Our biggest customer, a large toy retail chain, wants a mini quadcopter with propeller guards for the family shelf. They'll take about 100,000 a year, and we sit down with them over the price every year. It's a cheap product, so every gram and every minute of assembly counts. The people flying it are beginners, in living rooms and in the garden on calm days. They'll hit walls, and the blades mustn't touch when they do. It should also survive a fall from a table, 750 mm, onto its feet.

It has to go into the chain's carton, 380 x 380 x 100 mm inside, ready to fly. Keep it under 140 g with its battery, so that it does little harm when it hits somebody. The charger we already pack is for 3.7 V, so that's the supply. I want 9 minutes in the air at about 15 W. We'll sell a camera as an extra. It weighs up to 15 g and hangs under the middle, and with its clip it needs 18 mm above the floor. The craft must still fly with it, though the 9 minutes are for flying without.

Changing the battery has to work by hand, without tools. Control is on the licence-free 2.4 GHz band, out to about 80 m in the open. You should be able to tell the front from the back at a glance in daylight, and it needs lights underneath so you can see it at dusk. How it's made, and by whom, is up to you.

## Design

## What has to be lifted

I start from a mass budget of 110 g. Adding up the pieces gives about 122 g, so I size the drives for 122 g, and for 137 g with the camera. Each rotor then carries 30.5 g, or 34 g. The other load cases are a wall hit by a guard, a blade strike, and a flat fall onto four feet.

## Large slow blades or small fast ones

For a given lift, ideal hover power falls as the blades' diameter grows. The carton allows four large rotors side by side.

| Drive | What it gives | Verdict |
|---|---|---|
| Small blades, about 55 mm, straight on the motors | 133/55 = 2.4 times the power, so under 4 minutes | misses 9 minutes |
| 133 mm blades, straight on a 7 mm brushed motor | needs 4.5 mN m; the motor gives 1.24 at its 2 A limit | cannot hover |
| 133 mm blades through one gear stage | 1.24 x 6.6 x 0.9 = 7.4 mN m at the 2 A limit, taken as 7.3 | chosen |

The rotors stand 120 mm from the centre, so neighbours are 170 mm apart. Neighbours turn in opposite senses, which cancels their torque.

## A guard that weighs almost nothing

| Guard | Mass | Verdict |
|---|---|---|
| Four ABS hoops, 153 mm across, 1.2 thick, 17 high | π x 153 x 1.2 x 17 x 4 = 39 cm³, 41 g | brings the craft to 144 g |
| The same, 8 mm high | 19 g, before any links or body | no gain |
| One bead-foam hull, rings and body together | about 480 cm³ at 40 g/l = 19 g | chosen |

The foam rings are 8.5 mm thick and 17 mm high. At the tightest place, outboard, 6 mm of air lies between blade and ring. The hull measures 337 mm along a side and 402 mm across opposite rings.

## A stiff cross under a soft hull

Foam cannot hold gear centres or upright shafts, so a cross of frame, arms and pods carries the drives and the hull rests on it. The arms are 3 mm square carbon rods of 1.2 g. An ABS tube of equal stiffness would be about 9 mm square with 1.2 mm walls and weigh 3.5 g, or 9 g more for four.

The rods sit 18 mm deep in the frame and 10.5 mm in the pods. I reckon with 14 N on each foot in a flat fall from 850 mm; stiff arms could make it nearly twice that, so a drop test must show it. The arm then sees 14 x 107 / 4.5 = 333 MPa at the frame, or 666 MPa at twice the load; pultruded carbon bears upwards of 1,000 MPa in bending. The ABS sockets at both ends have yet to be worked out for 28 N.

## Torque at each rotor

| | mN m |
|---|---|
| Hover, 122 g, 3,800 rpm | 4.5 |
| Hover with camera | 5.1 |
| Motor at 1.5 A, through the gears | 5.3 |
| Motor at its 2 A limit | 7.3 |

These rest on an estimated 27.5 g of lift at 3,600 rpm and 4.1 mN m, which a thrust stand must confirm.

The gears have module 0.3, with 10 and 66 teeth. The large wheel is acetal, because nylon would swell in damp air and close the mesh. The pinion is small enough to be nylon. The shaft is a solid 1.96 mm pin in two oil-filled bushes. Its head lifts the wheel, and a washer passes that lift to the lower bush. A 25 N strike at the blades bends it over 12.5 mm above the upper bush: 25 x 12.5 / 0.74 = 422 MPa, which calls for hard-drawn wire.

## Pieces and how they are made

At 100,000 craft a year, and four of most drive parts in each, moulds pay for nearly every plastic piece.

| Piece | Material | Process | What it asks of the shape |
|---|---|---|---|
| Hull | bead foam | steam-chest moulding | 2° of draft both ways from a belt at mid-ring |
| Canopy | PVC, 0.35 mm | vacuum forming | open below; edges routed |
| Frame | ABS | injection moulding | four slides for the arm sockets |
| Pod | ABS | injection moulding | motor's and upper bush's seats from one half; three slides |
| Pod cover, clip, tray | ABS | injection moulding | two halves, no slides |
| Pinion / wheel | PA6 / acetal | injection moulding | all teeth in one half |
| Propellers | PP | injection moulding | one mould for each hand; red and black from both |
| Rotor shaft | stainless 304 | heading, drilling, grinding | head and knurl formed before the journal is ground |
| Board | FR4 | etched, reflowed | parts on top |
| Aerial | copper wire | bending | one bend |

Motors, bushes, washers, carbon rods, lamps, plugs, grommets, screws and the cell are bought.

## Power, wires and the battery door

The cell holds 780 mAh at 3.7 V. It slides in from the tail past a sprung hook that about 4 N on its tip releases. The two-pin plug is the only switch, and sits between two arms where fingers reach it.

A motor pair and a lamp pair run under each arm, held by tape, and rise through a notch in the frame to plugs on the board. No wire crosses a moving joint. The board stands on four silicone grommets, which keep the motors' shaking from the motion sensor. Shoulder screws set their squeeze.

## Assembly and service

1. Build each arm aside: bushes, lamp, motor with pinion, cover, shaft with wheel, propeller, rod, tape.
2. Glue the four arms into the frame, in a jig that holds the shafts upright.
3. Screw the board down and plug in motors and lamps.
4. Screw on the tray, glue in the battery socket and solder its leads to the board.
5. Glue clips and canopy to the hull, and press it down over the frame's key, which allows one direction only.
6. Slide in the cell and plug it in.

The hull comes off at four clips. One cross screw then frees a propeller, and with that off, one more screw opens the pod.

## Check against the brief

| Target | Verdict |
|---|---|
| Carton 380 x 380 x 100 mm | met: 337 x 337 x 88.5 mm |
| Under 140 g | about 122 g by estimate; to be weighed |
| 3.7 V, about 15 W | 4.1 A x 3.7 V = 15.2 W in hover, by estimate; whether the packed charger fits the cell's XT30 plug is to be checked |
| 9 minutes | 80% of 780 mAh / 4.1 A = 9.1 minutes; no margin, to be tested |
| 15 g camera | not shown: 5.1 of 5.3 mN m leaves 4% on an estimate; lift and motor heat to be tested, and a larger motor would need a wider pod |
| 18 mm under the middle | room met: 21 mm below the tray's screw heads. Hanging the camera missed: its clip, and what that grips on the tray, have to be worked out from the camera's shape and must leave the battery's latch free; the model below has neither |
| Blades clear of walls | the rings reach 14 mm or more beyond the tips; whether a hard hit bends the foam through its 6 mm gap to the blade is to be tested |
| Fall from 750 mm | to be tested |
| Battery by hand | met for the latch, which one finger frees with about 4 N; the plug's pull is to be tested |
| 80 m of control | to be tested; the radio works at 2.4 GHz and the aerial is a quarter wave |
| Front and lights | drawn: red front propellers, black rear ones, a lamp under each pod; whether the colours show on turning blades, and the lamps at dusk, is to be tried outdoors |
| Low price | not costed, nor is assembly timed; both are due before the price talks |

These weak spots are still open:

- **Lift on a low cell.** At 3.5 V, full throttle lifts an estimated 149 g, only 1.1 times the craft with its camera. An 8.5 mm motor would leave walls of only 0.35 mm in the 9.2 mm pod. The controller must therefore watch how much throttle hovering takes, and land the craft while it can still check a descent; so far it is only specified to stop the motors on a flat cell. Tests have to set that throttle before the first craft is sold, since any owner may add the camera later. Flights with the camera get shorter.
- **Vibration.** The arms bend at an estimated 82 Hz. Hover is at 63 Hz, but full throttle on a full cell reaches 4,780 rpm, or 80 Hz. That is too close: thicker rods, with sockets to suit, must raise the arms' frequency before release.
- **Open rotors.** The rings stop walls, not fingers from above or below, and the blades' leading edges stand about 1 mm above the rings. Before release, blade strikes on a dummy finger at full throttle must leave no cut, and the pack warns people, on its front and in the instructions: "Keep fingers, hair and faces away from the blades."

design.py (build123d, millimetres) builds the pieces and their assembly, and ends with product, the parts list, where each made piece names the folder of its shop programs. Its other words: bodies: what moves as one, the first standing still; joins: how the copies of a body hold; joints: a tree, each at 0 in the pose drawn; flexible: thin and springy; couples: gears, screws, belts and cables; cables: drawn only; order: each copy with the way it comes from, and how far; show: about six seconds of the product at work; yearly: how many are made in a year; spec: the ratings, loads, sizes and flows of such a product; drives: what moves each axis; tools: tool points with their payload; balances: it walks, flies, swims or balances. Part 1 of 2:

FILE: design.py
"""Toy quadcopter with a four-ring foam hull, four geared brushed drives and one lithium cell."""
import functools
import math
from bisect import bisect
from itertools import accumulate

from build123d import *


# ---- Layout. Heights are from the floor. The arms lie along x and y; hull, board and tray have their x toward the tail.
ROTOR_R = 120
HEADING = 45
DRIVES = [  # name, angle of the arm, sense (1: anticlockwise from above), angle of the blades, side on which the wires rise
    ("rear left", 0, 1, 275, 1),
    ("rear right", 90, -1, 12, -1),
    ("front right", 180, 1, 89, -1),
    ("front left", 270, -1, 184, 1),
]
DRAFT = 1
WALL = 1.2
TIGHT, PRESS = 0.04, 0.08  # on the size of a plug that is pulled by hand, and of a moulded seat that holds
LEAD_IN, ROOT_R = 0.3, 0.4
UP = (Align.CENTER, Align.CENTER, Align.MIN)
DOWN = (Align.CENTER, Align.CENTER, Align.MAX)

# ---- Hull. Each ring is an oval of four quarter circles, a little shorter along its arm.
RING_C, RING_IN, RING_OUT, OVAL = 84, 76, 84.5, 5
BELT_Z, RING_H, RING_EDGE = 52.5, 17, 2.8  # the belt is the parting line
FOAM_DRAFT = 2
SETBACK = 0.4  # of fuselage and rims behind the rings' faces
CROTCH, CROTCH_R, TAIL_NOTCH_R = 119, 1.2, 9  # where neighbouring rings part
WEB_T = 5
RIM_W, RIM_UP, RIM_DOWN = 7.5, 4.5, 7.5
SIDE_RIM, FRONT_RIM = 148, 160  # the rims' waists, from the middle
FLANK_DRAFT = 3
BAR_R, BAR_ROOT = (115, 88), 24  # the side bars straighten toward the fuselage, the front ones more, and end inside it
STUB_ANGLE, STUB_END = 13, 81  # so do the rings at nose and tail
FUSELAGE = [  # x, half width of the roof, crown, fullness, depth of the valley, depth of the keel
    (-117, 20, 60.5, 3.5, 0, 4), (-107, 17, 64, 3, 0, 4.5), (-95, 14, 68.5, 2.6, 0, 6), (-78, 15, 74, 2.6, 0, 8), (-60, 19, 79, 2.4, 0, 15),
    (-40, 27, 84, 2.3, 0, 30), (-20, 32.5, 87, 2.3, 0, 34), (0, 34.5, 88, 2.3, 0, 34), (20, 34, 86, 2.3, 0, 34), (40, 31, 81.5, 2.4, 0, 30),
    (60, 25, 77, 2.6, 0, 15), (80, 20, 74, 3, 2, 8), (100, 20, 72, 3.5, 5, 5.5), (120, 26, 68, 4, 6.5, 4), (138, 38, 60.5, 5, 4, 4),
]
KEEL_FULLNESS = 3
BELLY_L, BELLY_RAMP = 90, 42
SPINE_Z, SPINE_TO, SPINE_RUNOUT = 48, 85, 25  # the flat under nose and tail
ROOM_R, ROOM_TOP, ROOM_EDGE = 28.5, 79, 24  # for frame and board
VENT_D, VENT_DEPTH, VENT_UP, VENT_PITCH, VENTS = 4, 0.2, 3, 28, 7  # the marks of the steam vents, on both faces of each ring
KEY_W, KEY_TO, KEY_PLAY = 10, 33, 0.3  # the frame's key, in a notch toward the nose

# ---- Canopy
CANOPY_T, GLUE = 0.35, 0.1
CANOPY_X, CANOPY_Z = (-76, 83), 60
CANOPY_ARCH, CANOPY_ARCH_R = [(CANOPY_X[0] - 4, 61), (-52, 75.5), (24, 73.5), (60, CANOPY_Z - 1)], 40  # its lower edge from the side
CANOPY_NOTCH_R, CANOPY_NOTCH_X = 4, 76

# ---- Arm. With its drive on, it bends and twists at about 82 and 86 Hz; the rotors hover at 63 Hz and stay under 80.
ARM, ARM_Z, ARM_FROM, ARM_L = 3, 36.5, 5, 88
ARM_TOP, ARM_UNDER = ARM_Z + ARM / 2, ARM_Z - ARM / 2
BELLY_Z = ARM_TOP  # the hull rests on the arms
TAPE_AT, TAPE_W, TAPE_T = 74, 5, 0.1
LOOM_W, LOOM_H = 1.7, 1.4  # of the four wires under an arm

# ---- Hull clip
CLIP_AT, CLIP_L, CLIP_W, CLIP_TOP, CLIP_T = 31.2, 8.6, 11, 48, 1.5
SADDLE_T, SADDLE_DOWN, CLIP_MOUTH, CLIP_PLAY = 1.5, 4, 6.4, 0.1
JAW_L, JAW_T, JAW_Y, JAW_DOWN, BARB = 4, 1.6, 2.4, 6.5, 0.7

# ---- Motor and gearing
MODULE, PINION_TEETH, WHEEL_TEETH, SHIFT = 0.3, 10, 66, 0.3
BACKLASH, TOOTH_PLAY = 0.05, 0.06  # on the centres and off the wheel's teeth: the mesh bears centres 0.1 off either way
RATIO = WHEEL_TEETH / PINION_TEETH
MOTOR_X = -(MODULE * (PINION_TEETH + WHEEL_TEETH) / 2 + BACKLASH)
MOTOR_D, MOTOR_L, MOTOR_CAP, MOTOR_SHAFT_D, MOTOR_SHAFT_L = 7, 20, 1.5, 1, 5.5
PINION_Z, PINION_L = 25.5, 3
KNURL_D, KNURL_RIDGES = 1.09, 12
WHEEL_Z, WHEEL_T, WHEEL_WEB, WHEEL_BOSS_D, WHEEL_RIM_D = 26.2, 1.6, 0.9, 4.8, 16.6
WHEEL_HOLES, WHEEL_HOLE_D, WHEEL_HOLE_R = 6, 4, 5.3

# ---- Pod. The origin lies on the floor under the rotor, and x points outward.
POD_Z, POD_TOP, POD_W = 30, 43, 9.2
POD_NOSE_X, POD_NOSE, POD_BOX_X = -37.5, 5.8, -27
POCKET_X, POCKET_W = (-26, -16.2), 6.9
NOSE_CORE_X, NOSE_CORE_W = (-32, -27.5), 2.6
MOTOR_Z, RIB_W, PINION_WAY = POD_Z + 1, 0.6, 4.6
TUBE_D, TUBE_TOP, TUBE_BORE = 7.4, 47.5, 3.2
WEB_W, WEB_TOP = 1.6, 42
GUARD_R, GUARD_T, GUARD_TOP, GUARD_ROOT, SPOKE_W, SPOKE_ROOT = 12.3, 1.7, 32.5, 4.3, 1.7, 4.3
FOOT_R, FOOT_H, FOOT_LIP = 12.9, 2.5, 0.3
LEG_EDGE = [(-10.5, POD_Z), (-2.5, 19), (1, 10), (4.5, 0)]
LEG_POST, LEG_WINDOW = 5, [(3, 27), (4.5, 14), (8, 4)]
MOTOR_WINDOW, TUBE_WINDOW, WINDOW_Z = 3.6, 2, (34.5, 40.5)
LAMP_AT, LAMP_D, LAMP_FLANGE, LAMP_LEGS, LAMP_LEG_L, LAMP_DROP = (-20.8, -1.2), 3, (3.8, 1), 2.5, 4, 2
LAMP_Z = POD_Z - LAMP_DROP + WALL + LAMP_FLANGE[1]
SLOT_W, SLOT_Z = 2, 37.5  # open at the pod's rim, so that the lamp drops in with its lead and plug on
KEEPER_GAP, KEEPER_T, KEEPER_OUT = 3.6, 1, 1.6  # two ribs that guard this lead

# ---- Pod cover
COVER_T, COVER_W, COVER_PLAY, COVER_SCREW_X = 1.2, 8.6, 0.1, -25
MOTOR_TOP = MOTOR_Z + MOTOR_L
COVER_TOP, COVER_PEAK_X, TAB_TO, CHEEK_TO = MOTOR_TOP + COVER_T, -20.5, -22.5, -17
COLLAR_Z, COLLAR_GAP, LIP_D = 46.5, 2.2, 5.4  # the gap lets the motor's leads in
EYE_D, EYE_H = 7, 2.5  # round the top of the bearing tube

# ---- Rotor shaft and bushes
BORE, SHAFT_D, SHAFT_Z, SHAFT_L, SHAFT_CHAMFER = 2, 1.96, 22.5, 36.6, 0.15
HEAD_D, HEAD_T, SEAT_D, SEAT_L, SEAT_CONE = 3.2, 0.8, 2.1, 5.5, 0.2
FLAT, FLAT_L, CROSS_HOLE, CROSS_END = 0.75, 4, 1.3, 1.6
SHAFT_TOP = SHAFT_Z + SHAFT_L
CROSS_Z = SHAFT_TOP - CROSS_END
BUSH_D, BUSH_L, FLANGE_D, FLANGE_T, BUSH_CHAMFER = 4, 3, 5, 0.5, 0.15
BUSH_SEAT, BUSH_PRESS = BUSH_L + 0.1, 0.06
END_PLAY = 0.5  # shaft, tube, hub, boss, flanges and washer stray by 0.35 at worst; the pinion is 0.7 wider than the wheel each way
WASHER = (2.2, 5, 0.3)  # ISO 7089 M2
GEAR_BUSH_Z = POD_Z - FLANGE_T - END_PLAY / 2 - WASHER[2]

# ---- Propeller. The origin lies on the axis, in the top of the hub.
PROP_Z, PROP_R = 61.5, 66.5
PLAN = [(14, 6.3, 60), (PROP_R, 5.5, 2.5), (PROP_R, -8.5, 2), (14, -12.5, 2), (5, -5.3, 6)]  # one blade's corners and their radii, leading edge first
ROOT_ANGLE, TIP_ANGLE, TWIST_L, CAMBER = 16, 13, 8, 0.018
HUB_T, ROOT_T, TIP_T = 1.9, 1.25, 0.9
BLADE_EDGE = 0.75  # the thinnest edge that fills
BLADE_STATIONS = range(-68, 69, 4)
HUB_D, HUB_Z, HUB_HOLE = 5, TUBE_TOP + FLANGE_T + END_PLAY / 2 - PROP_Z, 1.3
PROP_SCREW, PROP_PILOT = (1.2, 5), 1
PROP_SEAT, PROP_RECESS = 1.7, 2.5  # the screw's head is sunk, which balances the rotor within 0.03 g mm

# ---- Frame
DISC_R, DISC_RIM, HUB_R, HOOP_R, RIB_T = 25, 1.5, 5, 10, 1.7
SLEEVE_TO, SLEEVE_W, RIB_TOP = 23, 5.8, 42.5
DECK_Z = ARM_TOP + 0.5
NOTCH_R, NOTCH_AT, SUPPLY_SLOT = 3, (24.5, 6.5), 6
SCREW, PILOT, CLEAR, BOSS_D = (1.7, 5), 1.35, 1.9, 3.8
POST_X, POST_Y = 9, 17

# ---- Board
BOARD, BOARD_T, BOARD_CORNER, BOARD_HOLES = 38, 1, 3, 20
GROMMET_D, GROMMET_WAIST, GROMMET_BORE, GROMMET_LIP, SQUEEZE = 5, 3.5, 2.5, 1.5, 0.25
BOARD_SCREW, BOARD_SCREW_HEAD = (1.7, 4), (4.4, 1.2)
SHOULDER = (2.4, BOARD_T + 2 * (GROMMET_LIP - SQUEEZE))  # it seats on the boss, and so sets the grommet's squeeze
BOSS_TOP = 43.8
BOARD_TOP = BOSS_TOP + GROMMET_LIP - SQUEEZE + BOARD_T
MOTOR_PLUG = dict(pitch=2, pin=0.5, hole=0.75, size=(5.9, 4.5, 6), off=-0.55, mated=8)  # JST PH, two ways
LAMP_PLUG = dict(pitch=1.25, pin=0.3, hole=0.5, size=(4.25, 3.2, 4.2), off=0.45, mated=5.5)  # Molex PicoBlade, two ways
MOTOR_SOCKETS = [(16, -9.4, -90), (16, 9.4, 90), (-9.4, 16, 180), (-9.4, -16, 180)]  # x, y and angle, in the order of DRIVES
LAMP_SOCKETS = [(16, -2.9, 90), (16, 2.9, -90), (-2.9, 16, 0), (-2.9, -16, 0)]
SUPPLY_PADS, SUPPLY_HOLE = [(0.9, -16.3), (3.9, -16.3)], 1.2  # plus, minus
AERIAL_AT, AERIAL_D, AERIAL_HOLE, AERIAL_UP, AERIAL_RUN, AERIAL_BEND = (-16.5, -0.4), 0.6, 0.8, 14, 17, 1.5
TAIL = 1.5  # of leads under the board

# ---- Cell and tray
CELL, CELL_Z, BAY_W = (43, 25, 9), 24, 26
PAD, PAD_SQUEEZE = (2, 16, 6), 0.6
BAY_FRONT = -CELL[0] / 2 - PAD[0] + PAD_SQUEEZE
TRAY_T, TRAY_H, EAR_D, TRAY_PLAY = 1.4, 8.5, 6.4, 0.2
LATCH_W, LATCH_ROOT, LATCH_H, LATCH_GAP, LATCH_TIP = 16, -1.5, 3, 1.2, 8  # 4 N on the tip frees the cell
HOOK_W, RAMPS, CHEEK_H = 10, 3, 4.5
SOCKET, PLUG_GRIP, PLUG_DEPTH, PLUG_PITCH, SHROUD = (10, 10.2, 5.2), 9, 5.5, 5, 0.6  # XT30; its contacts are left out
SOCKET_AT = (sum(x for x, _ in SUPPLY_PADS) / 2, -21.5)

# ---- Wires: 28, 32 and 20 AWG
MOTOR_WIRE, LAMP_WIRE, SUPPLY_WIRE = 0.8, 0.5, 1.6


def lean(angle):
    return math.tan(math.radians(angle))


def turned(x, y, angle):
    c, s = math.cos(math.radians(angle)), math.sin(math.radians(angle))
    return x * c - y * s, x * s + y * c


def drafted(sketch, height, angle=DRAFT):
    """The sketch raised by height (lowered, if that is negative), with every wall leaning in."""
    way = (0, 0, math.copysign(1, height))
    with BuildPart() as prism:
        extrude(sketch, amount=abs(height), dir=way)
        draft([f for f in prism.faces() if abs(f.normal_at().Z) < 0.5], Plane((0, 0, sketch.faces()[0].center().Z), z_dir=way), angle)
    return prism.part


def block(x0, x1, y0, y1, z, height, angle=DRAFT):
    """A drafted block on the rectangle x0 to x1, y0 to y1 at level z."""
    with BuildSketch(Plane.XY.offset(z)) as foot:
        with Locations((x0, y0)):
            Rectangle(x1 - x0, y1 - y0, align=Align.MIN)
    return drafted(foot.sketch, height, angle)


def turned_body(*profile):
    """The profile of (radius, height) points, revolved about z."""
    with BuildPart() as body:
        with BuildSketch(Plane.XZ):
            Polygon(*profile, align=None)
        revolve(axis=Axis.Z)
    return body.part


def seat(d, z, depth, lead=LEAD_IN, taper=False):
    """A bore from level z with a lead-in; it goes down if depth is negative. With taper it has draft, and d is its size at the floor."""
    way = math.copysign(1, depth)
    mouth = d / 2 + (abs(depth) * lean(DRAFT * 0.55) if taper else 0)
    return turned_body((0, z), (mouth + lead, z), (mouth, z + way * lead), (d / 2, z + depth), (0, z + depth))


# ---------------------------------------------------------------- Hull and canopy
@functools.cache
def outlines(size):
    """The four rings' outlines, size from their centres along x and y."""
    corners = [(size, -OVAL), (-OVAL, size), (-size, OVAL), (OVAL, -size)]
    with BuildSketch() as oval:
        with BuildLine():
            for k in range(4):
                RadiusArc(corners[k], corners[(k + 1) % 4], -(size + OVAL * (-1) ** k))
        make_face()
    return [oval.face().translate((RING_C, RING_C)).rotate(Axis.Z, 90 * k) for k in range(4)]


def fuselage_row(x):
    """The sizes at x, on smooth curves through the rows of FUSELAGE."""
    k = min(max(bisect([r[0] for r in FUSELAGE], x) - 1, 0), len(FUSELAGE) - 2)
    before, a, b, after = (FUSELAGE[min(max(i, 0), len(FUSELAGE) - 1)] for i in range(k - 1, k + 3))
    step = b[0] - a[0]
    t = (x - a[0]) / step
    rate = lambda p, q, i: (q[i] - p[i]) / (q[0] - p[0])
    return [(1 + 2 * t) * (1 - t) ** 2 * a[i] + t * t * (3 - 2 * t) * b[i] + step * t * (1 - t) * ((1 - t) * rate(before, b, i) - t * rate(a, after, i)) for i in range(1, 6)]


def spaced(fine):
    """Twenty-five points at even steps along the line through the fine ones."""
    run = [0, *accumulate((b - a).length for a, b in zip(fine, fine[1:]))]
    spots = [(bisect(run, s := run[-1] * k / 24) - 1, s) for k in range(1, 24)]
    return [fine[0], *(fine[i] + (fine[i + 1] - fine[i]) * ((s - run[i]) / (run[i + 1] - run[i])) for i, s in spots), fine[-1]]


HALF_TURN = [(math.cos(k * math.pi / 400), math.sin(k * math.pi / 400) if k < 400 else 0) for k in range(401)]


@functools.cache
def fuselage_points(x):
    """The section at x above the belt: a roof of the row's fullness, blended into two flanks that follow the rings' bores."""
    half, crown, n, valley, _ = fuselage_row(x)
    along = abs(x) - RING_C - OVAL
    bulge = -math.copysign(OVAL, along)
    radius = RING_IN + SETBACK + bulge
    reach = math.sqrt(radius ** 2 - min(abs(along), radius - 3) ** 2)
    flank, slope, high = RING_C + bulge - reach, lean(FLANK_DRAFT) * radius / reach, crown - BELT_Z
    fine = []
    for c, s in HALF_TURN:
        roof = ((abs(c) / half) ** n + (s / high) ** n) ** (1 / n)
        r = (roof ** 16 + ((abs(c) + slope * s) / flank) ** 16) ** (-1 / 16)
        dip = max(valley, 0) * math.exp(-(1.7 * r * c / flank) ** 4)
        fine.append(Vector(x, r * c, BELT_Z + r * s * (1 - dip / high)))
    return spaced(fine)


def keel_points(x, half):
    """The section at x below the belt."""
    deep, power = fuselage_row(x)[-1], 2 / KEEL_FULLNESS
    return spaced([Vector(x, -math.copysign(abs(c) ** power, c) * (half - drop * lean(FOAM_DRAFT)), BELT_Z - drop) for c, s in HALF_TURN for drop in [deep * s ** power]])


def fuselage_section(x, proud):
    """The section's outline, standing proud of the foam by so much."""
    here, ahead, behind = (fuselage_points(x + dx) for dx in (0, -1, 1))
    roof = []
    for k, p in enumerate(here):
        normal = (here[min(k + 1, 24)] - here[max(k - 1, 0)]).cross(behind[k] - ahead[k]).normalized()
        out = Vector(0, normal.Y, normal.Z if 0 < k < 24 else 0)
        roof.append(p + out * (proud / out.length ** 2))
    return Wire([Edge.make_spline(points, parameters=list(range(25))) for points in (roof, keel_points(x, roof[0].Y))])


@functools.cache
def fuselage(proud=0.0):
    first, last = FUSELAGE[0][0], FUSELAGE[-1][0]
    return Solid.make_loft([fuselage_section(first + (last - first) * k / 40, proud) for k in range(41)])


def nested(radius, ring, across):
    """Where a circle of that radius between two rings' arcs touches them: past their centres, and across."""
    share = radius / (ring + radius)
    return math.sqrt((ring + radius) ** 2 - across ** 2) * (1 - share), across * share


def inner_outline():
    """The four bores, which open into each other where the fuselage stands, and the wedge in each side bar."""
    along, across, bore, width = RING_C + OVAL, RING_C - OVAL, RING_IN - OVAL, RING_OUT - RING_IN
    waist, far = RING_C - RING_IN, RING_C + RING_IN
    dx, dy = turned(0, -bore, STUB_ANGLE)
    stub = (STUB_END, across + dy - (along + dx - STUB_END) * lean(STUB_ANGLE))
    # The wedge's tip is a small circle that touches both bars
    front, rear = (r + width + CROTCH_R for r in BAR_R)
    span = sum(BAR_R) + 2 * waist
    ahead = (span ** 2 + front ** 2 - rear ** 2) / (2 * span)
    tip = Vector(ahead - waist - BAR_R[0], along - math.sqrt(front ** 2 - ahead ** 2))
    with BuildSketch() as outline:
        with BuildLine():
            touches = []
            for way, radius in zip((-1, 1), BAR_R):
                root = [(way * (waist + radius - math.sqrt(r ** 2 - (along - BAR_ROOT) ** 2)), BAR_ROOT) for r in (radius, radius + width)]
                touches.append(tip + (Vector(way * (waist + radius), along) - tip).normalized() * CROTCH_R)
                points = [(way * x, y) for x, y in ((along + dx, across + dy), (far, across), (across, far), (waist, along))] + root[:1]
                Line((way * stub[0], stub[1]), points[0])
                for k, r in enumerate((bore, RING_IN + OVAL, bore, radius)):
                    RadiusArc(points[k], points[k + 1], -way * r)
                Line(*root)
                RadiusArc(root[1], touches[-1], way * (radius + width))
            RadiusArc(*touches, CROTCH_R)
            mirror(about=Plane.XZ)
            for way in (-1, 1):
                Line((way * stub[0], stub[1]), (way * stub[0], -stub[1]))
        make_face()
        fillet([v for v in outline.vertices() if abs(abs(v.Y) - BAR_ROOT) < 0.01 or abs(abs(v.X) - STUB_END) < 0.01 and abs(v.Y) < BAR_ROOT], RING_EDGE + 0.7)
    return outline.sketch


@functools.cache
def rings():
    """Four rings, joined at nose, tail and both sides, widest at the belt."""
    along, across, ring = RING_C + OVAL, RING_C - OVAL, RING_OUT - OVAL
    reach = math.hypot(CROTCH - along, across)
    x, y = turned(math.sqrt(reach ** 2 - ring ** 2), 0, math.degrees(math.atan2(across, along - CROTCH) - math.asin(ring / reach)))
    tail = nested(TAIL_NOTCH_R, ring, across)
    bores = inner_outline()
    with BuildSketch(Plane.XY.offset(BELT_Z)) as plan:
        with BuildLine():
            for angle in (0, 90, 180, 270):
                touch = (CROTCH + x, y) if angle else (along + tail[0], tail[1])
                ends = [turned(touch[0], side * touch[1], angle) for side in (-1, 1)]
                if angle:
                    FilletPolyline(ends[0], turned(CROTCH, 0, angle), ends[1], radius=CROTCH_R)
                else:
                    RadiusArc(*ends, TAIL_NOTCH_R)
                for side, end in zip((-1, 1), ends):
                    RadiusArc(end, turned(RING_C + RING_OUT, side * across, angle), -side * ring)
                RadiusArc(turned(RING_C + RING_OUT, across, angle), turned(across, RING_C + RING_OUT, angle), -RING_OUT - OVAL)
        make_face()
        add(bores, mode=Mode.SUBTRACT)
    with BuildPart() as frame:
        add(drafted(plan.sketch, RING_H / 2, FOAM_DRAFT))
        fillet(frame.faces().sort_by(Axis.Z)[-1].edges(), RING_EDGE)
        mirror(about=Plane.XY.offset(BELT_Z))
    return frame.part


def bridge(waist):
    """The low rim from ring to ring on the +x side, and the thin web behind it."""
    along, across, ring = RING_C + OVAL, RING_C - OVAL, RING_OUT - OVAL
    radius = (across ** 2 + (waist - along) ** 2 - ring ** 2) / (2 * (ring + along - waist))
    centre = waist + radius
    half = math.degrees(math.atan2(across, centre - along))
    start = Plane((centre, 0, BELT_Z), x_dir=(*turned(-1, 0, -half), 0), z_dir=(*turned(0, 1, -half), 0))
    a, b = radius + SETBACK, radius + SETBACK + RIM_W
    up, down = RIM_UP * lean(FOAM_DRAFT), RIM_DOWN * lean(FOAM_DRAFT)
    with BuildPart() as span:
        with BuildSketch(start) as section:
            Polygon((a, 0), (a + down, -RIM_DOWN), (b - down, -RIM_DOWN), (b, 0), (b - up, RIM_UP), (a + up, RIM_UP), align=None)
            fillet([v for v in section.vertices() if abs(v.Y) > 1], RING_EDGE)
        revolve(axis=Axis((centre, 0, 0), (0, 0, 1)), revolution_arc=2 * half)
        with BuildSketch(Plane.XY.offset(BELT_Z)):
            Polygon((along, -across), (centre, 0), (along, across), align=None)
            with Locations((centre, 0)):
                Circle(a + RIM_W / 2, mode=Mode.SUBTRACT)
            with Locations((along, across), (along, -across)):
                Circle((RING_IN + RING_OUT) / 2 - OVAL, mode=Mode.SUBTRACT)
        extrude(amount=WEB_T / 2, both=True)
    return span.part


def underside():
    """The air under belly and spine."""
    half = [(BELLY_L / 2, BELLY_Z), (BELLY_L / 2 + (SPINE_Z - BELLY_Z) / lean(BELLY_RAMP), SPINE_Z), (SPINE_TO, SPINE_Z),
            (SPINE_TO + SPINE_RUNOUT, BELT_Z - RING_H / 2 - 1), (SPINE_TO + SPINE_RUNOUT, 0)]
    with BuildPart() as air:
        with BuildSketch(Plane.XZ):
            Polygon(*half[::-1], *[(-x, z) for x, z in half], align=None)
        extrude(amount=RING_C / 2, both=True)
    return air.part


def tail_fork():
    """The air between the two ridges of the tail."""
    with BuildSketch(Plane.XY.offset(BELT_Z - 5)) as fork:
        with Locations((RING_C + OVAL, 0)):
            Rectangle(RING_IN - 15, RING_OUT, align=(Align.MIN, Align.CENTER))
        add(outlines(RING_OUT - SETBACK), mode=Mode.SUBTRACT)
        fillet(fork.vertices().sort_by(Axis.X)[0], TAIL_NOTCH_R + SETBACK)
    return drafted(fork.sketch, 30, -FOAM_DRAFT)


@functools.cache
def hull_skin():
    with BuildPart() as skin:
        add(rings())
        add([bridge(SIDE_RIM).rotate(Axis.Z, 90), bridge(SIDE_RIM).rotate(Axis.Z, -90), bridge(FRONT_RIM).rotate(Axis.Z, 180)])
        # Webs in the side bars' wedges
        with BuildSketch(Plane.XY.offset(BELT_Z)):
            root = BAR_ROOT - 2
            Polygon((0, RING_C), (-root, BAR_ROOT), (-root, -BAR_ROOT), (0, -RING_C), (root, -BAR_ROOT), (root, BAR_ROOT), align=None)
        extrude(amount=WEB_T / 2, both=True)
        add(fuselage() - tail_fork())
        add(underside(), mode=Mode.SUBTRACT)
    return skin.part


def hull_room():
    """The room for frame and board, open below."""
    with BuildPart() as room:
        with Locations((0, 0, BELLY_Z - 1)):
            Cone(ROOM_R, ROOM_R - (ROOM_TOP - BELLY_Z) * lean(FOAM_DRAFT), ROOM_TOP - BELLY_Z + 1, align=UP)
        fillet(room.faces().sort_by(Axis.Z)[-1].edges(), ROOM_EDGE)
    return room.part


def vent_places():
    """Planes on the outer and inner face of each ring, spaced evenly about the line of its arm; their z points out of the foam."""
    places = []
    for size, way in ((RING_OUT, 1), (RING_IN, -1)):
        outline = outlines(size)[0].outer_wire()
        middle = outline.param_at_point(outline.closest_points((2 * RING_C, 2 * RING_C))[0])
        for k in range(VENTS):
            along = (middle + (k - (VENTS - 1) / 2) * VENT_PITCH / outline.length) % 1
            spot, out = outline @ along, (outline % along).cross(Vector(0, 0, 1))
            out *= way * math.copysign(1, out.dot(spot - Vector(RING_C, RING_C)))
            face = Plane(spot - out * VENT_UP * lean(FOAM_DRAFT) + (0, 0, BELT_Z + VENT_UP), z_dir=out + (0, 0, lean(FOAM_DRAFT)))
            places += [Rot(0, 0, 90 * ring) * face.location for ring in range(4)]
    return places


@functools.cache
def make_hull():
    """The skin, less the room, a pocket for each clip, the notch for the frame's key and the vents' marks."""
    pocket = block(ROOM_R - 3, CLIP_AT + CLIP_L / 2 + GLUE, -CLIP_W / 2 - GLUE, CLIP_W / 2 + GLUE, CLIP_TOP, BELLY_Z - 1 - CLIP_TOP, -FOAM_DRAFT)
    roof, half = DECK_Z + WALL + DISC_RIM + KEY_PLAY, KEY_W / 2 + KEY_PLAY
    notch = block(-KEY_TO - KEY_PLAY, 3 - ROOM_R, -half, half, roof, BELLY_Z - 1 - roof, -FOAM_DRAFT)
    mark = turned_body((0, -VENT_DEPTH), (VENT_D / 2 - VENT_DEPTH, -VENT_DEPTH), (VENT_D / 2 + VENT_DEPTH, VENT_DEPTH), (0, VENT_DEPTH))
    marks = [place * mark for place in vent_places()]
    with BuildPart() as hull:
        add(hull_skin())
        add([hull_room(), notch], mode=Mode.SUBTRACT)
        with PolarLocations(0, 4, HEADING):
            add(pocket, mode=Mode.SUBTRACT)
        add(marks, mode=Mode.SUBTRACT)
    return hull.part


def canopy_arch():
    with BuildLine() as arch:
        FilletPolyline(*CANOPY_ARCH, radius=CANOPY_ARCH_R)
    return arch.line


@functools.cache
def make_canopy():
    arch, (nose, *_, tail) = canopy_arch(), CANOPY_ARCH
    with BuildPart() as canopy:
        add(fuselage(GLUE + CANOPY_T))
        with Locations((CANOPY_X[0], 0, CANOPY_Z)):
            Box(CANOPY_X[1] - CANOPY_X[0], RING_C, 40, align=(Align.MIN, Align.CENTER, Align.MIN), mode=Mode.INTERSECT)
        with BuildSketch(Plane.XZ):
            with BuildLine():
                add(arch)
                Polyline(tail, (nose[0], tail[1]), nose)
            make_face()
        extrude(amount=RING_C, both=True, mode=Mode.SUBTRACT)
        add(fuselage(GLUE), mode=Mode.SUBTRACT)
        with BuildSketch(Plane.XY.offset(CANOPY_Z)):
            with Locations((CANOPY_NOTCH_X + 5, 0)):
                SlotCenterToCenter(10, 2 * CANOPY_NOTCH_R)
        extrude(amount=20, mode=Mode.SUBTRACT)
    return canopy.part


def clip_window():
    """The room over the barb, which the mould reaches through the clip's plate."""
    catch = -ARM / 2 - CLIP_PLAY
    return block(-JAW_L / 2 - CLIP_PLAY, JAW_L / 2 + CLIP_PLAY, 0, JAW_Y, catch, CLIP_TOP - ARM_Z - catch, -DRAFT * 0.55)


def make_hull_clip():
    """A plate with a stiff saddle that locates the arm, a post that stands on it, and one jaw that snaps under it. x runs along the arm, from its axis."""
    top, slot, catch = CLIP_TOP - ARM_Z, ARM / 2 + CLIP_PLAY, -ARM / 2 - CLIP_PLAY
    root, end, half, slope = top - CLIP_T, CLIP_L / 2, CLIP_W / 2, DRAFT * 0.55
    back = JAW_Y + JAW_T + CLIP_PLAY
    with BuildPart() as saddle:
        add(block(end - SADDLE_T, end, -half, half, root, -SADDLE_DOWN - root, slope))
        with BuildSketch(Plane.YZ):
            with BuildLine():
                Polyline((0, ARM / 2), (slot, ARM / 2), (slot + 0.02, 0), (CLIP_MOUTH / 2, -SADDLE_DOWN), (CLIP_MOUTH / 2 + 0.7, -SADDLE_DOWN), (half, ARM / 2),
                         (half, -JAW_DOWN), (0, -JAW_DOWN))
                mirror(about=Plane.YZ)
            make_face()
        extrude(amount=end, mode=Mode.SUBTRACT)
    # The barb's back is square, so that no pull opens it; a fingernail on the jaw's long tip does
    with BuildPart() as jaw:
        add(block(-JAW_L / 2, JAW_L / 2, 0, back, root, -JAW_DOWN - root, slope))
        with BuildSketch(Plane.YZ):
            Polygon((0, catch), (ARM / 2 - BARB, catch), (ARM / 2 - BARB + 0.01, catch - 0.4), (CLIP_MOUTH / 2, -JAW_DOWN), (0, -JAW_DOWN), align=None)
        extrude(amount=end, both=True, mode=Mode.SUBTRACT)
    plate, post = block(-end, end, -half, half, root, CLIP_T, slope), block(-end, WALL - end, -half, half, root, ARM / 2 - root, slope)
    window = clip_window()
    with BuildPart() as clip:
        add([plate, post, saddle.part, jaw.part])
        add(window, mode=Mode.SUBTRACT)
    return clip.part


# ---------------------------------------------------------------- Arm and pod
def make_arm():
    with BuildPart() as arm:
        Box(ARM_L, ARM, ARM, align=(Align.MIN, Align.CENTER, Align.CENTER))
        chamfer(arm.edges().filter_by(Axis.X, reverse=True), LEAD_IN)
    return arm.part


def make_tape():
    """A band round the arm and the wires under it."""
    with BuildPart() as tape:
        with BuildSketch(Plane.YZ):
            for grow, mode in ((TAPE_T, Mode.ADD), (0, Mode.SUBTRACT)):
                a, b, low = ARM / 2 + grow, LOOM_W / 2 + grow, -ARM / 2 - LOOM_H - grow
                Polygon((a, a), (-a, a), (-a, -ARM / 2), (-b, low), (b, low), (a, -ARM / 2), align=None, mode=mode)
        extrude(amount=TAPE_W / 2, both=True)
    return tape.part


def guard_radius(z):
    return FOOT_R + (GUARD_R - FOOT_R) * z / GUARD_TOP


def pod_underside():
    """The pod's lower edge seen from the side, from the nose to the foot."""
    return [(POD_NOSE_X, ARM_Z - POD_NOSE / 2), (POD_BOX_X, POD_Z), *LEG_EDGE]


def arm_socket(mouth_x, floor_x):
    """A square socket for the arm, shut all round, with draft and a lead-in. The arm stops on its floor, and epoxy fills the gap."""
    size = ARM + GLUE / 2
    mouth = size + 2 * abs(floor_x - mouth_x) * lean(DRAFT * 0.55)
    with BuildPart() as socket:
        for x, side in ((mouth_x, mouth + LEAD_IN), (mouth_x + math.copysign(LEAD_IN, floor_x - mouth_x), mouth), (floor_x, size)):
            with BuildSketch(Plane.YZ.offset(x)):
                with Locations((0, ARM_Z)):
                    Rectangle(side, side)
        loft(ruled=True)
    return socket.part


def pod_socket():
    return arm_socket(POD_NOSE_X, ARM_FROM + ARM_L - ROTOR_R)


def pod_windows():
    """What is open through the pod's -y side: leg, motor barrel and bearing tube."""
    far = 2 * FOOT_R
    with BuildPart() as leg:
        with BuildSketch(Plane.XZ.offset(LEG_POST / 2)) as outline:
            Polygon(*LEG_WINDOW, (far, LEG_WINDOW[-1][1]), (far, LEG_WINDOW[0][1]), align=None)
            fillet([v for v in outline.vertices() if v.X < FOOT_R], 1.2)
        extrude(amount=far, dir=(0, -1, 0))
    with BuildPart() as slots:
        with BuildSketch(Plane.XZ):
            for x, width in ((MOTOR_X, MOTOR_WINDOW), (0, TUBE_WINDOW)):
                with Locations((x, sum(WINDOW_Z) / 2)):
                    RectangleRounded(width, WINDOW_Z[1] - WINDOW_Z[0], 0.6)
        extrude(amount=far + LEG_POST / 2, dir=(0, -1, 0))
    return [leg.part, *slots.solids()]


def motor_seat():
    """A bore with draft, in which four straight ribs hold the motor upright."""
    with BuildPart() as ribs:
        with Locations((0, 0, MOTOR_Z)):
            with PolarLocations(MOTOR_D / 2, 4, 45):
                Box(1, RIB_W, POD_TOP - MOTOR_Z - 0.6, align=UP)
        add(seat(MOTOR_D - PRESS, POD_TOP - 0.6, MOTOR_Z - POD_TOP), mode=Mode.SUBTRACT)
    return Pos(MOTOR_X, 0) * (seat(MOTOR_D + 0.04, POD_TOP, MOTOR_Z - POD_TOP, 0.1, taper=True) - ribs.part)


def pod_bores_from_above():
    """Motor seat, upper bush seat, the tube's bore, the pocket round the cover's boss, the lamp's seat and slot, and the screw's pilot."""
    half, floor, (x, y) = POCKET_W / 2, POD_Z + WALL, LAMP_AT
    boss = Pos(COVER_SCREW_X, 0) * turned_body((0, floor), (BOSS_D / 2 + 0.15, floor), (BOSS_D / 2, POD_TOP), (0, POD_TOP))
    return [motor_seat(),
            seat(BUSH_D - BUSH_PRESS, TUBE_TOP, -BUSH_SEAT),
            turned_body((0, POD_Z + BUSH_SEAT), (TUBE_BORE / 2 - 0.2, POD_Z + BUSH_SEAT), (TUBE_BORE / 2, TUBE_TOP - BUSH_SEAT), (0, TUBE_TOP - BUSH_SEAT)),
            block(*POCKET_X, -half, half, POD_TOP, floor - POD_TOP, DRAFT * 0.6) - boss,
            Pos(x, y) * seat(LAMP_FLANGE[0] + GLUE, floor, -LAMP_DROP, 0.1),
            block(x - SLOT_W / 2, x + SLOT_W / 2, -POD_W / 2 - 1, y, SLOT_Z, POD_TOP - SLOT_Z, -DRAFT),
            Pos(COVER_SCREW_X, 0) * seat(PILOT - 0.05, POD_TOP, COVER_T - SCREW[1] - 0.6, 0.2, taper=True)]


def pod_bores_from_below():
    """Lower bush seat, the pinion's way, the lamp's hole, and the cores under the cover's boss and the arm's socket."""
    return [seat(BUSH_D - BUSH_PRESS, POD_Z, BUSH_SEAT),
            Pos(MOTOR_X, 0, POD_Z) * Cylinder(PINION_WAY / 2, MOTOR_Z - POD_Z, align=UP),
            Pos(*LAMP_AT, POD_Z - LAMP_DROP) * Cylinder((LAMP_D + GLUE) / 2, WALL, align=UP),
            Pos(COVER_SCREW_X, 0) * seat(1.5, POD_Z, ARM_Z - POD_Z, 0.1, taper=True),
            block(*NOSE_CORE_X, -NOSE_CORE_W / 2, NOSE_CORE_W / 2, ARM_UNDER - WALL - 0.2, POD_Z - ARM_UNDER, -DRAFT)]


@functools.cache
def make_pod():
    with BuildSketch(Plane.XY.offset(POD_Z)) as box_plan:
        with BuildLine():
            Polyline((MOTOR_X, POD_W / 2), (POD_BOX_X, POD_W / 2), (POD_NOSE_X, POD_NOSE / 2), (POD_NOSE_X, -POD_NOSE / 2), (POD_BOX_X, -POD_W / 2), (MOTOR_X, -POD_W / 2))
            ThreePointArc((MOTOR_X, -POD_W / 2), (MOTOR_X + POD_W / 2, 0), (MOTOR_X, POD_W / 2))
        make_face()
    inside, root = guard_radius(POD_Z) - GUARD_T, POD_Z + GUARD_ROOT
    guard = turned_body((FOOT_R - WALL, 0), (FOOT_R + FOOT_LIP, 0), (FOOT_R + FOOT_LIP - 0.05, FOOT_H - 1), (guard_radius(FOOT_H), FOOT_H),
                        (guard_radius(root), root), (inside + GUARD_ROOT * lean(DRAFT), root), (inside, POD_Z))
    with BuildPart() as spoke:
        add(block(0, GUARD_R - WALL / 2, -SPOKE_W / 2, SPOKE_W / 2, POD_Z, SPOKE_ROOT))
        with BuildSketch(Plane.XZ):
            Polygon((TUBE_D / 2, POD_Z + SPOKE_ROOT), (inside - 0.5, GUARD_TOP), (GUARD_R, GUARD_TOP), (GUARD_R, POD_Z + SPOKE_ROOT), align=None)
        extrude(amount=WALL, both=True, mode=Mode.SUBTRACT)
    windows, bores = pod_windows(), pod_bores_from_above() + pod_bores_from_below()
    keeper = block(-KEEPER_T / 2 - 0.1, KEEPER_T / 2 + 0.1, -POD_W / 2 - KEEPER_OUT, -POD_W / 2 + WALL / 2, POD_Z, POD_TOP - POD_Z, DRAFT * 0.55)
    holder_r = (LAMP_FLANGE[0] + GLUE) / 2 + 0.9
    holder = turned_body((0, POD_Z - LAMP_DROP), (holder_r - 0.05, POD_Z - LAMP_DROP), (holder_r, POD_Z), (0, POD_Z))
    with BuildPart() as pod:
        # Gear guard, deeper where it meets the motor barrel, with its spokes and the leg
        add(guard)
        with BuildSketch(Plane.XZ):
            Polygon((MOTOR_X + 1, root), (MOTOR_X + 6, GUARD_TOP), (FOOT_R, GUARD_TOP), (FOOT_R, root), align=None)
        extrude(amount=FOOT_R, both=True, mode=Mode.SUBTRACT)
        with PolarLocations(0, 3, -90, 270):
            add(spoke.part)
        # Bearing tube, box with the motor barrel, and the web between them
        with Locations((0, 0, POD_Z)):
            Cone(TUBE_D / 2, TUBE_D / 2 - (TUBE_TOP - POD_Z) * lean(DRAFT), TUBE_TOP - POD_Z, align=UP)
        add(drafted(box_plan.sketch, POD_TOP - POD_Z))
        add(block(MOTOR_X, 0, -WEB_W / 2, WEB_W / 2, POD_Z, WEB_TOP - POD_Z))
        # Outline from the side
        with BuildSketch(Plane.XZ):
            Polygon(*pod_underside(), (POD_NOSE_X, 0), align=None)
            Polygon((POD_NOSE_X, ARM_Z + POD_NOSE / 2), (POD_BOX_X, POD_TOP), (POD_NOSE_X, POD_TOP), align=None)
        extrude(amount=2 * FOOT_R, both=True, mode=Mode.SUBTRACT)
        # The lamp's holder, and the ribs beside its lead
        with Locations(LAMP_AT):
            add(holder)
        with Locations((LAMP_AT[0], 0)):
            with GridLocations(KEEPER_GAP + KEEPER_T, 0, 2, 1):
                add(keeper)
        # Seats, windows and the arm's socket
        for cutter in bores:
            add(cutter, mode=Mode.SUBTRACT)
        add(windows, mode=Mode.SUBTRACT)
        mirror(windows, Plane.XZ, mode=Mode.SUBTRACT)
        add(pod_socket(), mode=Mode.SUBTRACT)
    return pod.part


def cover_rooms():
    """Between the cover's cheeks: the room over the screw's tab, open above, and the room under the roof, open below."""
    half, tab = COVER_W / 2 - COVER_T - 0.1, POD_TOP + COVER_T
    with BuildPart() as ahead:
        with BuildSketch(Plane.XZ):
            Polygon((POD_NOSE_X, POD_TOP), (TAB_TO, POD_TOP), (TAB_TO, tab), (COVER_PEAK_X, MOTOR_TOP), (COVER_PEAK_X, COVER_TOP), (POD_NOSE_X, COVER_TOP), align=None)
        extrude(amount=COVER_W, both=True)
    over = block(POD_BOX_X - 1, MOTOR_X, 0.15 - half, half - 0.15, tab, COVER_TOP - tab, -DRAFT * 0.55)
    under = block(POD_BOX_X, MOTOR_X - MOTOR_D / 2 - COVER_T, -half, half, POD_TOP, MOTOR_TOP - POD_TOP, DRAFT * 0.55)
    return over & ahead.part, under - ahead.part


def make_pod_cover():
    """Two cheeks on a tab for the screw, a collar whose lip keeps the motor down, and an eye that steadies the bearing tube."""
    collar_r, slope = (MOTOR_D + COVER_PLAY) / 2 + COVER_T, DRAFT * 0.55
    with BuildSketch(Plane.XY.offset(POD_TOP)) as plan:
        with Locations((MOTOR_X, 0)):
            Circle(collar_r)
            Rectangle(MOTOR_X - POD_BOX_X, COVER_W, align=(Align.MAX, Align.CENTER))
    with BuildSketch(Plane.XY.offset(COLLAR_Z)) as eye_plan:
        Circle(EYE_D / 2 + COVER_T)
        Rectangle(-MOTOR_X, MOTOR_D - 2, align=(Align.MAX, Align.CENTER))
    hood, eye, rooms = drafted(plan.sketch, COVER_TOP - POD_TOP, slope), drafted(eye_plan.sketch, EYE_H), cover_rooms()
    bores = [Pos(MOTOR_X, 0) * seat(MOTOR_D + COVER_PLAY, COLLAR_Z, MOTOR_TOP - COLLAR_Z, 0.2, taper=True), seat(EYE_D, COLLAR_Z, EYE_H, 0.2),
             block(MOTOR_X - COLLAR_GAP / 2, MOTOR_X + COLLAR_GAP / 2, -COVER_W, 0, COVER_TOP, COLLAR_Z - COVER_TOP, -DRAFT)]
    with BuildPart() as cover:
        add(hood)
        # Outline from the side: the cheeks slope, and the motor's can lies bare under the collar
        with BuildSketch(Plane.XZ):
            Polygon((POD_BOX_X, POD_TOP + COVER_T), (COVER_PEAK_X, COVER_TOP), (POD_BOX_X, COVER_TOP), align=None)
            Polygon((CHEEK_TO, POD_TOP), (0, POD_TOP), (0, COLLAR_Z), (CHEEK_TO + 0.3, COLLAR_Z), align=None)
        extrude(amount=COVER_W, both=True, mode=Mode.SUBTRACT)
        add(eye)
        for cutter in (*rooms, *bores):
            add(cutter, mode=Mode.SUBTRACT)
        with Locations((MOTOR_X, 0, COVER_TOP)):
            Hole(LIP_D / 2)
        with Locations((COVER_SCREW_X, 0, COVER_TOP)):
            Hole(CLEAR / 2)
    return cover.part


# ---------------------------------------------------------------- Drive
def gear_outline(teeth, shift, z, play=0):
    """Involute teeth of 20 degrees at level z, thinned by play, the first one along +x."""
    pitch = MODULE * teeth / 2
    base, root, tip = pitch * math.cos(math.radians(20)), pitch + MODULE * (shift - 1.25), pitch + MODULE * (shift + 1)
    involute = lambda r: math.tan(a := math.acos(min(base / r, 1))) - a
    half = lambda r: math.degrees((math.pi / 2 + 2 * shift * lean(20) - play / MODULE) / teeth + involute(pitch) - involute(r))
    start = max(base, root)
    with BuildSketch(Plane.XY.offset(z)) as outline:
        with BuildLine():
            for k in range(teeth):
                at = lambda r, side, k=k: turned(r, 0, 360 * k / teeth + side * half(r))
                for side in (-1, 1):
                    ThreePointArc(at(start, side), at((start + tip) / 2, side), at(tip, side))
                    if start > root:
                        Line(at(root, side), at(start, side))
                Line(at(tip, -1), at(tip, 1))
                Line(at(root, 1), at(root, -1, k + 1))
        make_face()
    return outline.sketch


def make_pinion():
    teeth, bore = gear_outline(PINION_TEETH, SHIFT, 0), seat(MOTOR_SHAFT_D - 0.01, PINION_L, -PINION_L, 0.15)
    with BuildPart() as pinion:
        extrude(teeth, amount=PINION_L, dir=(0, 0, 1))
        add(bore, mode=Mode.SUBTRACT)
    return pinion.part


@functools.cache
def make_gear_wheel():
    teeth, recess = gear_outline(WHEEL_TEETH, -SHIFT, WHEEL_Z, TOOTH_PLAY), (WHEEL_T - WHEEL_WEB) / 2
    bore = seat(SEAT_D - PRESS, SHAFT_Z, GEAR_BUSH_Z - SHAFT_Z)
    with BuildPart() as wheel:
        extrude(teeth, amount=WHEEL_T, dir=(0, 0, 1))
        with Locations((0, 0, WHEEL_Z), (0, 0, WHEEL_Z + WHEEL_T - recess)):
            Cylinder(WHEEL_RIM_D / 2, recess, align=UP, mode=Mode.SUBTRACT)
        with BuildSketch(Plane.XY.offset(WHEEL_Z)):
            with PolarLocations(WHEEL_HOLE_R, WHEEL_HOLES):
                Circle(WHEEL_HOLE_D / 2)
        extrude(amount=WHEEL_T, mode=Mode.SUBTRACT)
        add(turned_body((0, SHAFT_Z), (WHEEL_BOSS_D / 2 - 0.1, SHAFT_Z), (WHEEL_BOSS_D / 2, WHEEL_Z + recess), (WHEEL_BOSS_D / 2, GEAR_BUSH_Z), (0, GEAR_BUSH_Z)))
        add(bore, mode=Mode.SUBTRACT)
    return wheel.part


def shaft_head():
    """The head and its radius, as (radius, height) from the axis."""
    return [(0, -HEAD_T), (HEAD_D / 2 - 0.2, -HEAD_T), (HEAD_D / 2, 0.2 - HEAD_T), (HEAD_D / 2, 0), (SEAT_D / 2 + 0.15, 0), (SEAT_D / 2, 0.15)]


def shaft_journal():
    """The ground length, as (radius, height) from the seat up."""
    r = SHAFT_D / 2
    return [(SEAT_D / 2, SEAT_L), (r, SEAT_L + SEAT_CONE), (r, SHAFT_L - SHAFT_CHAMFER), (r - SHAFT_CHAMFER, SHAFT_L)]


def make_rotor_shaft():
    """A solid pin. Its head carries the lift, and the wheel is pressed onto the knurled seat above it. The flat clocks the propeller to the cross hole,
    which lies at the very end, where a blade's strike bends the shaft least: hole and journal both bear 25 N at the blades."""
    with BuildPart() as shaft:
        with BuildSketch(Plane.XZ):
            Polygon(*shaft_head(), *shaft_journal(), (0, SHAFT_L), align=None)
        revolve(axis=Axis.Z)
        with Locations((0, FLAT, SHAFT_L)):
            Box(SHAFT_D, 1, FLAT_L, align=(Align.CENTER, Align.MIN, Align.MAX), mode=Mode.SUBTRACT)
        with Locations((0, 0, SHAFT_L - CROSS_END)):
            Cylinder(CROSS_HOLE / 2, 2 * SHAFT_D, rotation=(90, 0, 0), mode=Mode.SUBTRACT)
    return shaft.part


def make_shaft_bush():
    """A sintered flange bush; the flange bears on z = 0."""
    c = BUSH_CHAMFER
    with BuildPart() as bush:
        with BuildSketch(Plane.XZ):
            Polygon((BORE / 2, c - FLANGE_T), (BORE / 2 + c, -FLANGE_T), (FLANGE_D / 2, -FLANGE_T), (FLANGE_D / 2, 0), (BUSH_D / 2, 0), (BUSH_D / 2, BUSH_L - LEAD_IN),
                    (BUSH_D / 2 - c, BUSH_L), (BORE / 2 + c, BUSH_L), (BORE / 2, BUSH_L - c), align=None)
        revolve(axis=Axis.Z)
    return bush.part


def make_gear_bush():
    """A plain washer that takes the lift from the wheel's boss to the lower flange."""
    with BuildPart() as bush:
        Cylinder(WASHER[1] / 2, WASHER[2], align=UP)
        Hole(WASHER[0] / 2)
    return bush.part


def make_motor():
    """Coreless motor: the can, with its front face on z = 0."""
    with BuildPart() as can:
        Cylinder(MOTOR_D / 2, MOTOR_L - MOTOR_CAP, align=UP)
        chamfer(can.edges().sort_by(Axis.Z)[0], 0.2)
        Cylinder(MOTOR_SHAFT_D / 2 + 0.02, MOTOR_L - 2, align=UP, mode=Mode.SUBTRACT)
    return can.part


def make_motor_brush_cap():
    """The plastic end of the motor, where its two leads leave."""
    with BuildPart() as cap:
        with Locations((0, 0, MOTOR_L)):
            Cylinder(MOTOR_D / 2 - 0.05, MOTOR_CAP, align=DOWN)
        chamfer(cap.edges().sort_by(Axis.Z)[-1], 0.3)
    return cap.part


def make_motor_shaft():
    with BuildPart() as shaft:
        with Locations((0, 0, -MOTOR_SHAFT_L)):
            Cylinder(MOTOR_SHAFT_D / 2, MOTOR_SHAFT_L + MOTOR_L - 2.1, align=UP)
        chamfer(shaft.edges().sort_by(Axis.Z)[0], 0.1)
        # Straight knurl under the pinion
        with BuildSketch(Plane.XY.offset(PINION_Z - MOTOR_Z + LEAD_IN)):
            Polygon(*[turned((KNURL_D if k % 2 else MOTOR_SHAFT_D - 0.06) / 2, 0, 180 * k / KNURL_RIDGES) for k in range(2 * KNURL_RIDGES)], align=None)
        extrude(amount=PINION_L - 2 * LEAD_IN)
    return shaft.part


def blade_height(x, y, sense):
    """Height and upright thickness of the blade sheet over the point x, y."""
    out = abs(x) / PROP_R
    pitch = lean(ROOT_ANGLE + (TIP_ANGLE - ROOT_ANGLE) * out) * math.tanh(x / TWIST_L) * sense
    thick = ROOT_T + (TIP_T - ROOT_T) * out + (HUB_T - ROOT_T) * math.exp(-(x / TWIST_L) ** 2)
    square = BLADE_EDGE + (thick - BLADE_EDGE) * math.exp(-(y / 5.5) ** 2)
    return y * pitch - CAMBER * y * y - HUB_T / 2, square * math.hypot(1, pitch - 2 * CAMBER * y)


def blade_curve(x, sense, side, half_chord=14):
    """Across the sheet at x: its top (side 1), its middle (0) or its underside (-1)."""
    ys = [half_chord * k / 5 for k in range(-5, 6)][::side or 1]
    return Edge.make_spline([Vector(x, y, z + side * t / 2) for y in ys for z, t in [blade_height(x, y, sense)]], parameters=list(range(11)))

@functools.cache
def propeller(sense):
    sections = []
    for x in BLADE_STATIONS:
        top, under = blade_curve(x, sense, 1), blade_curve(x, sense, -1)
        sections.append(Wire([top, Edge.make_line(top @ 1, under @ 0), under, Edge.make_line(under @ 1, top @ 0)]))
    with BuildSketch(Plane.XY.offset(HUB_Z)) as hub_plan:
        Circle(HUB_D / 2)
    # The bore ends in a flat, with a ramp under it; the shaft's end stops on its floor
    floor, flat = SHAFT_TOP - PROP_Z, FLAT + (BORE - SHAFT_D) / 2
    with BuildPart() as bore:
        add(seat(BORE, HUB_Z, floor - HUB_Z))
        with BuildSketch(Plane.YZ):
            Polygon((flat, floor), (flat, floor - FLAT_L + 0.7), (BORE / 2, floor - FLAT_L + 0.2), (BORE, floor - FLAT_L + 0.2), (BORE, floor), align=None)
        extrude(amount=BORE, both=True, mode=Mode.SUBTRACT)
    with BuildPart() as prop:
        # Blades: a twisted, cambered sheet cut to the plan
        with BuildSketch(Plane.XY.offset(HUB_Z)):
            with BuildLine():
                FilletPolyline([(side * x, side * sense * y) for side in (1, -1) for x, y, _ in PLAN], radius=[r for *_, r in PLAN] * 2, close=True)
            make_face()
        extrude(amount=20, dir=(0, 0, 1))
        add(Solid.make_loft(sections), mode=Mode.INTERSECT)
        # Hub, with the pilot and recess for the cross screw
        add(drafted(hub_plan.sketch, -HUB_Z - HUB_T / 2, -DRAFT * 0.75))
        add(bore.part, mode=Mode.SUBTRACT)
        Hole(HUB_HOLE / 2)
        with Locations(Plane((0, PROP_SEAT, CROSS_Z - PROP_Z), z_dir=(0, 1, 0))):
            Cylinder(PROP_PILOT / 2, HUB_D, align=DOWN, mode=Mode.SUBTRACT)
            Cylinder(PROP_RECESS / 2, HUB_D / 2, align=UP, mode=Mode.SUBTRACT)
    return prop.part


def make_propeller_ccw():
    return propeller(1)


def make_propeller_cw():
    return propeller(-1)


# ---------------------------------------------------------------- Frame, tray and cell
def frame_sockets():
    socket = arm_socket(SLEEVE_TO, ARM_FROM)
    return [socket.rotate(Axis.Z, d[1]) for d in DRIVES]


@functools.cache
def make_frame():
    """A disc with four arm sleeves and four posts below, the board's bosses above, a hoop through both sides, and a key for the hull."""
    top, under, inner = DECK_Z + WALL, ARM_Z - SLEEVE_W / 2, SLEEVE_W / 2 - WALL
    posts = [turned(x * POST_X, y * POST_Y, HEADING) for x in (1, -1) for y in (1, -1)]
    boss_r, flare = BOARD_HOLES / math.sqrt(2), (BOSS_TOP - top) * lean(DRAFT)
    sleeve = block(-SLEEVE_TO, SLEEVE_TO, -SLEEVE_W / 2, SLEEVE_W / 2, DECK_Z, under - DECK_Z)
    hub = turned_body((HUB_R / 2, under), (HUB_R, under), (HUB_R + flare, DECK_Z), (HUB_R / 2 - flare, DECK_Z))
    hub_core = turned_body((0, under), (HUB_R * 0.7, under), (HUB_R * 0.7 - flare, DECK_Z), (0, DECK_Z))
    ribs = [block(WALL / 2 - DISC_R, DISC_R - WALL / 2, y, y + RIB_T, top, RIB_TOP - top) for y in (inner, -inner - RIB_T)]
    haunch = block(-boss_r, boss_r, -inner - RIB_T, inner + RIB_T, DECK_Z, under - DECK_Z)
    a, b = HOOP_R - RIB_T / 2, HOOP_R + RIB_T / 2
    hoop = turned_body((a, under), (b, under), (b + flare, DECK_Z), (b + flare, top), (b, RIB_TOP), (a, RIB_TOP), (a - flare, top), (a - flare, DECK_Z))
    boss = turned_body((0, top), (GROMMET_D / 2 - 0.2 + flare, top), (GROMMET_D / 2 - 0.2, BOSS_TOP), (0, BOSS_TOP))
    post = turned_body((0, CELL_Z), (BOSS_D / 2 - 0.2, CELL_Z), (BOSS_D / 2, CELL_Z + 0.2), (BOSS_D / 2 + (DECK_Z - CELL_Z) * lean(DRAFT), DECK_Z), (0, DECK_Z))
    post_core = turned_body((0, CELL_Z + SCREW[1] + 2), (0.85, CELL_Z + SCREW[1] + 2), (1, top), (0, top))
    post_pilot, boss_pilot = seat(PILOT - 0.05, CELL_Z, SCREW[1], 0.2, taper=True), seat(PILOT - 0.05, BOSS_TOP, -BOARD_SCREW[1] - 0.6, 0.15, taper=True)
    key = block(-KEY_TO, WALL - DISC_R, -KEY_W / 2, KEY_W / 2, DECK_Z, WALL + DISC_RIM) - block(-KEY_TO + WALL, -DISC_R, WALL - KEY_W / 2, KEY_W / 2 - WALL, top, DISC_RIM, -DRAFT)
    with BuildPart() as frame:
        add(turned_body((0, DECK_Z), (DISC_R, DECK_Z), (DISC_R - 0.05, top + DISC_RIM), (DISC_R - WALL + 0.1, top + DISC_RIM), (DISC_R - WALL, top), (0, top)))
        add(key.rotate(Axis.Z, HEADING))
        # Notches for the arms' wires, and an open slot for the battery socket's leads
        with BuildSketch(Plane.XY.offset(DECK_Z)):
            with Locations(*[turned(NOTCH_AT[0], NOTCH_AT[1] * d[4], d[1]) for d in DRIVES]):
                Circle(NOTCH_R)
            with Locations(turned(SOCKET_AT[0], -DISC_R, HEADING)):
                SlotCenterToCenter(2 * (DISC_R + SUPPLY_PADS[0][1] - 0.5), SUPPLY_SLOT, rotation=HEADING + 90)
        extrude(amount=WALL + DISC_RIM, mode=Mode.SUBTRACT)
        # Posts for the tray
        with Locations(*posts):
            add(post)
        fillet([e for e in frame.edges().filter_by(GeomType.CIRCLE) if e.is_closed and e.radius < NOTCH_R and abs(e.center().Z - DECK_Z) < 0.01], ROOT_R)
        with Locations(*posts):
            add([post_pilot, post_core], mode=Mode.SUBTRACT)
        # Two crossed beams, hub and hoop carry the arms' moments: a flat drop from 850 mm puts 14 N on each foot
        with PolarLocations(0, 2, 0, 180):
            add([sleeve, haunch, *ribs])
        add([hub, hoop])
        add([hub_core, *frame_sockets()], mode=Mode.SUBTRACT)
        # Bosses for the board; their pilots end above the arms
        with PolarLocations(boss_r, 4):
            add(boss)
            add(boss_pilot, mode=Mode.SUBTRACT)
    return frame.part


@functools.cache
def make_battery_tray():
    """The cover under the cell: open at the tail, where a latch in its floor keeps the cell in. A wing holds the socket out between two arms, where fingers reach the plug."""
    end, half, under = CELL[0] / 2, BAY_W / 2, CELL_Z - TRAY_T
    ears = [(x * POST_X, y * POST_Y) for x in (1, -1) for y in (1, -1)]
    (x, y), cradle = SOCKET_AT, SOCKET[1] + 2 * GLUE
    with BuildSketch(Plane.XY.offset(CELL_Z)) as walls:
        with Locations((end, 0)):
            Rectangle(end - BAY_FRONT + WALL, BAY_W + 2 * WALL, align=(Align.MAX, Align.CENTER))
            Rectangle(end - BAY_FRONT, BAY_W, align=(Align.MAX, Align.CENTER), mode=Mode.SUBTRACT)
    with BuildSketch(Plane.XY.offset(CELL_Z)) as cheeks:
        with Locations((x, y)):
            with GridLocations(cradle + WALL, 0, 2, 1):
                Rectangle(WALL, SOCKET[0], align=(Align.CENTER, Align.MAX))
            Rectangle(WALL, 3, align=(Align.CENTER, Align.MIN))
    windows = (BAY_FRONT + LATCH_ROOT) / 2 - 1
    with BuildPart() as tray:
        # Floor, with ears, the socket's wing, the latch's tongue and three vents
        with BuildSketch(Plane.XY.offset(under)):
            with Locations((end, 0)):
                Rectangle(end - BAY_FRONT + WALL, BAY_W + 2 * WALL, align=(Align.MAX, Align.CENTER))
            with Locations(*ears):
                Circle(EAR_D / 2)
            with Locations((x, -half)):
                Rectangle(cradle + 2 * WALL, SOCKET[0] - y - half, align=(Align.CENTER, Align.MAX))
            with Locations((LATCH_ROOT, 0)):
                Rectangle(end - LATCH_ROOT + LATCH_TIP, LATCH_W, align=(Align.MIN, Align.CENTER))
            with Locations((LATCH_ROOT + end, 0)):
                with GridLocations(0, LATCH_W + LATCH_GAP, 1, 2):
                    SlotOverall(2 * end, LATCH_GAP, mode=Mode.SUBTRACT)
            with Locations((windows, 0)):
                with GridLocations(0, 7, 1, 3):
                    SlotOverall(13, 4, mode=Mode.SUBTRACT)
        extrude(amount=TRAY_T)
        add(drafted(walls.sketch, TRAY_H, DRAFT * 0.75))
        fillet([e for e in tray.edges() if abs(e.center().Z - CELL_Z) < 0.01 and (abs(abs(e.center().Y) - half) < 0.01 and e.length > end or abs(e.center().X - BAY_FRONT) < 0.01)], ROOT_R)
        # The latch's hook, with ramps that the cell rides in over
        with BuildSketch(Plane.XY.offset(CELL_Z)):
            with Locations((end, 0)):
                Rectangle(WALL, HOOK_W, align=(Align.MIN, Align.CENTER))
        extrude(amount=LATCH_H)
        for k in range(RAMPS):
            with BuildSketch(Plane.XZ.offset((HOOK_W - WALL) * (k / (RAMPS - 1) - 0.5))):
                with Locations((end + WALL, CELL_Z)):
                    Polygon((0, 0), (LATCH_TIP - WALL - 0.3, 0), (0, LATCH_H), align=None)
            extrude(amount=WALL / 2, both=True)
        # Collars that locate the frame's posts, and the socket's cheeks and back stop
        with BuildSketch(Plane.XY.offset(CELL_Z)):
            with Locations(*ears):
                Circle(EAR_D / 2)
                Circle(BOSS_D / 2 + TRAY_PLAY, mode=Mode.SUBTRACT)
        extrude(amount=WALL)
        add([drafted(cheek, CHEEK_H, DRAFT * 0.55) for cheek in cheeks.sketch.faces()])
        with Locations(*[(*e, CELL_Z) for e in ears]):
            Hole(CLEAR / 2)
    return tray.part


def make_cell_pad():
    """Drawn free; it presses the cell against the latch's hook."""
    with BuildPart() as pad:
        Box(*PAD, align=(Align.MIN, Align.CENTER, Align.CENTER))
    return pad.part


def make_cell():
    with BuildPart() as cell:
        Box(*CELL, align=UP)
        fillet(cell.edges().filter_by(Axis.X), 2)
    return cell.part


def keyed(inset):
    """The XT30's section across x, with its two cut corners, less inset all round."""
    with BuildSketch(Plane.YZ) as section:
        Rectangle(SOCKET[1] - 2 * inset, SOCKET[2] - 2 * inset)
        chamfer(section.vertices().group_by(Axis.X)[-1], 1.5 - 0.6 * inset)
    return section.sketch
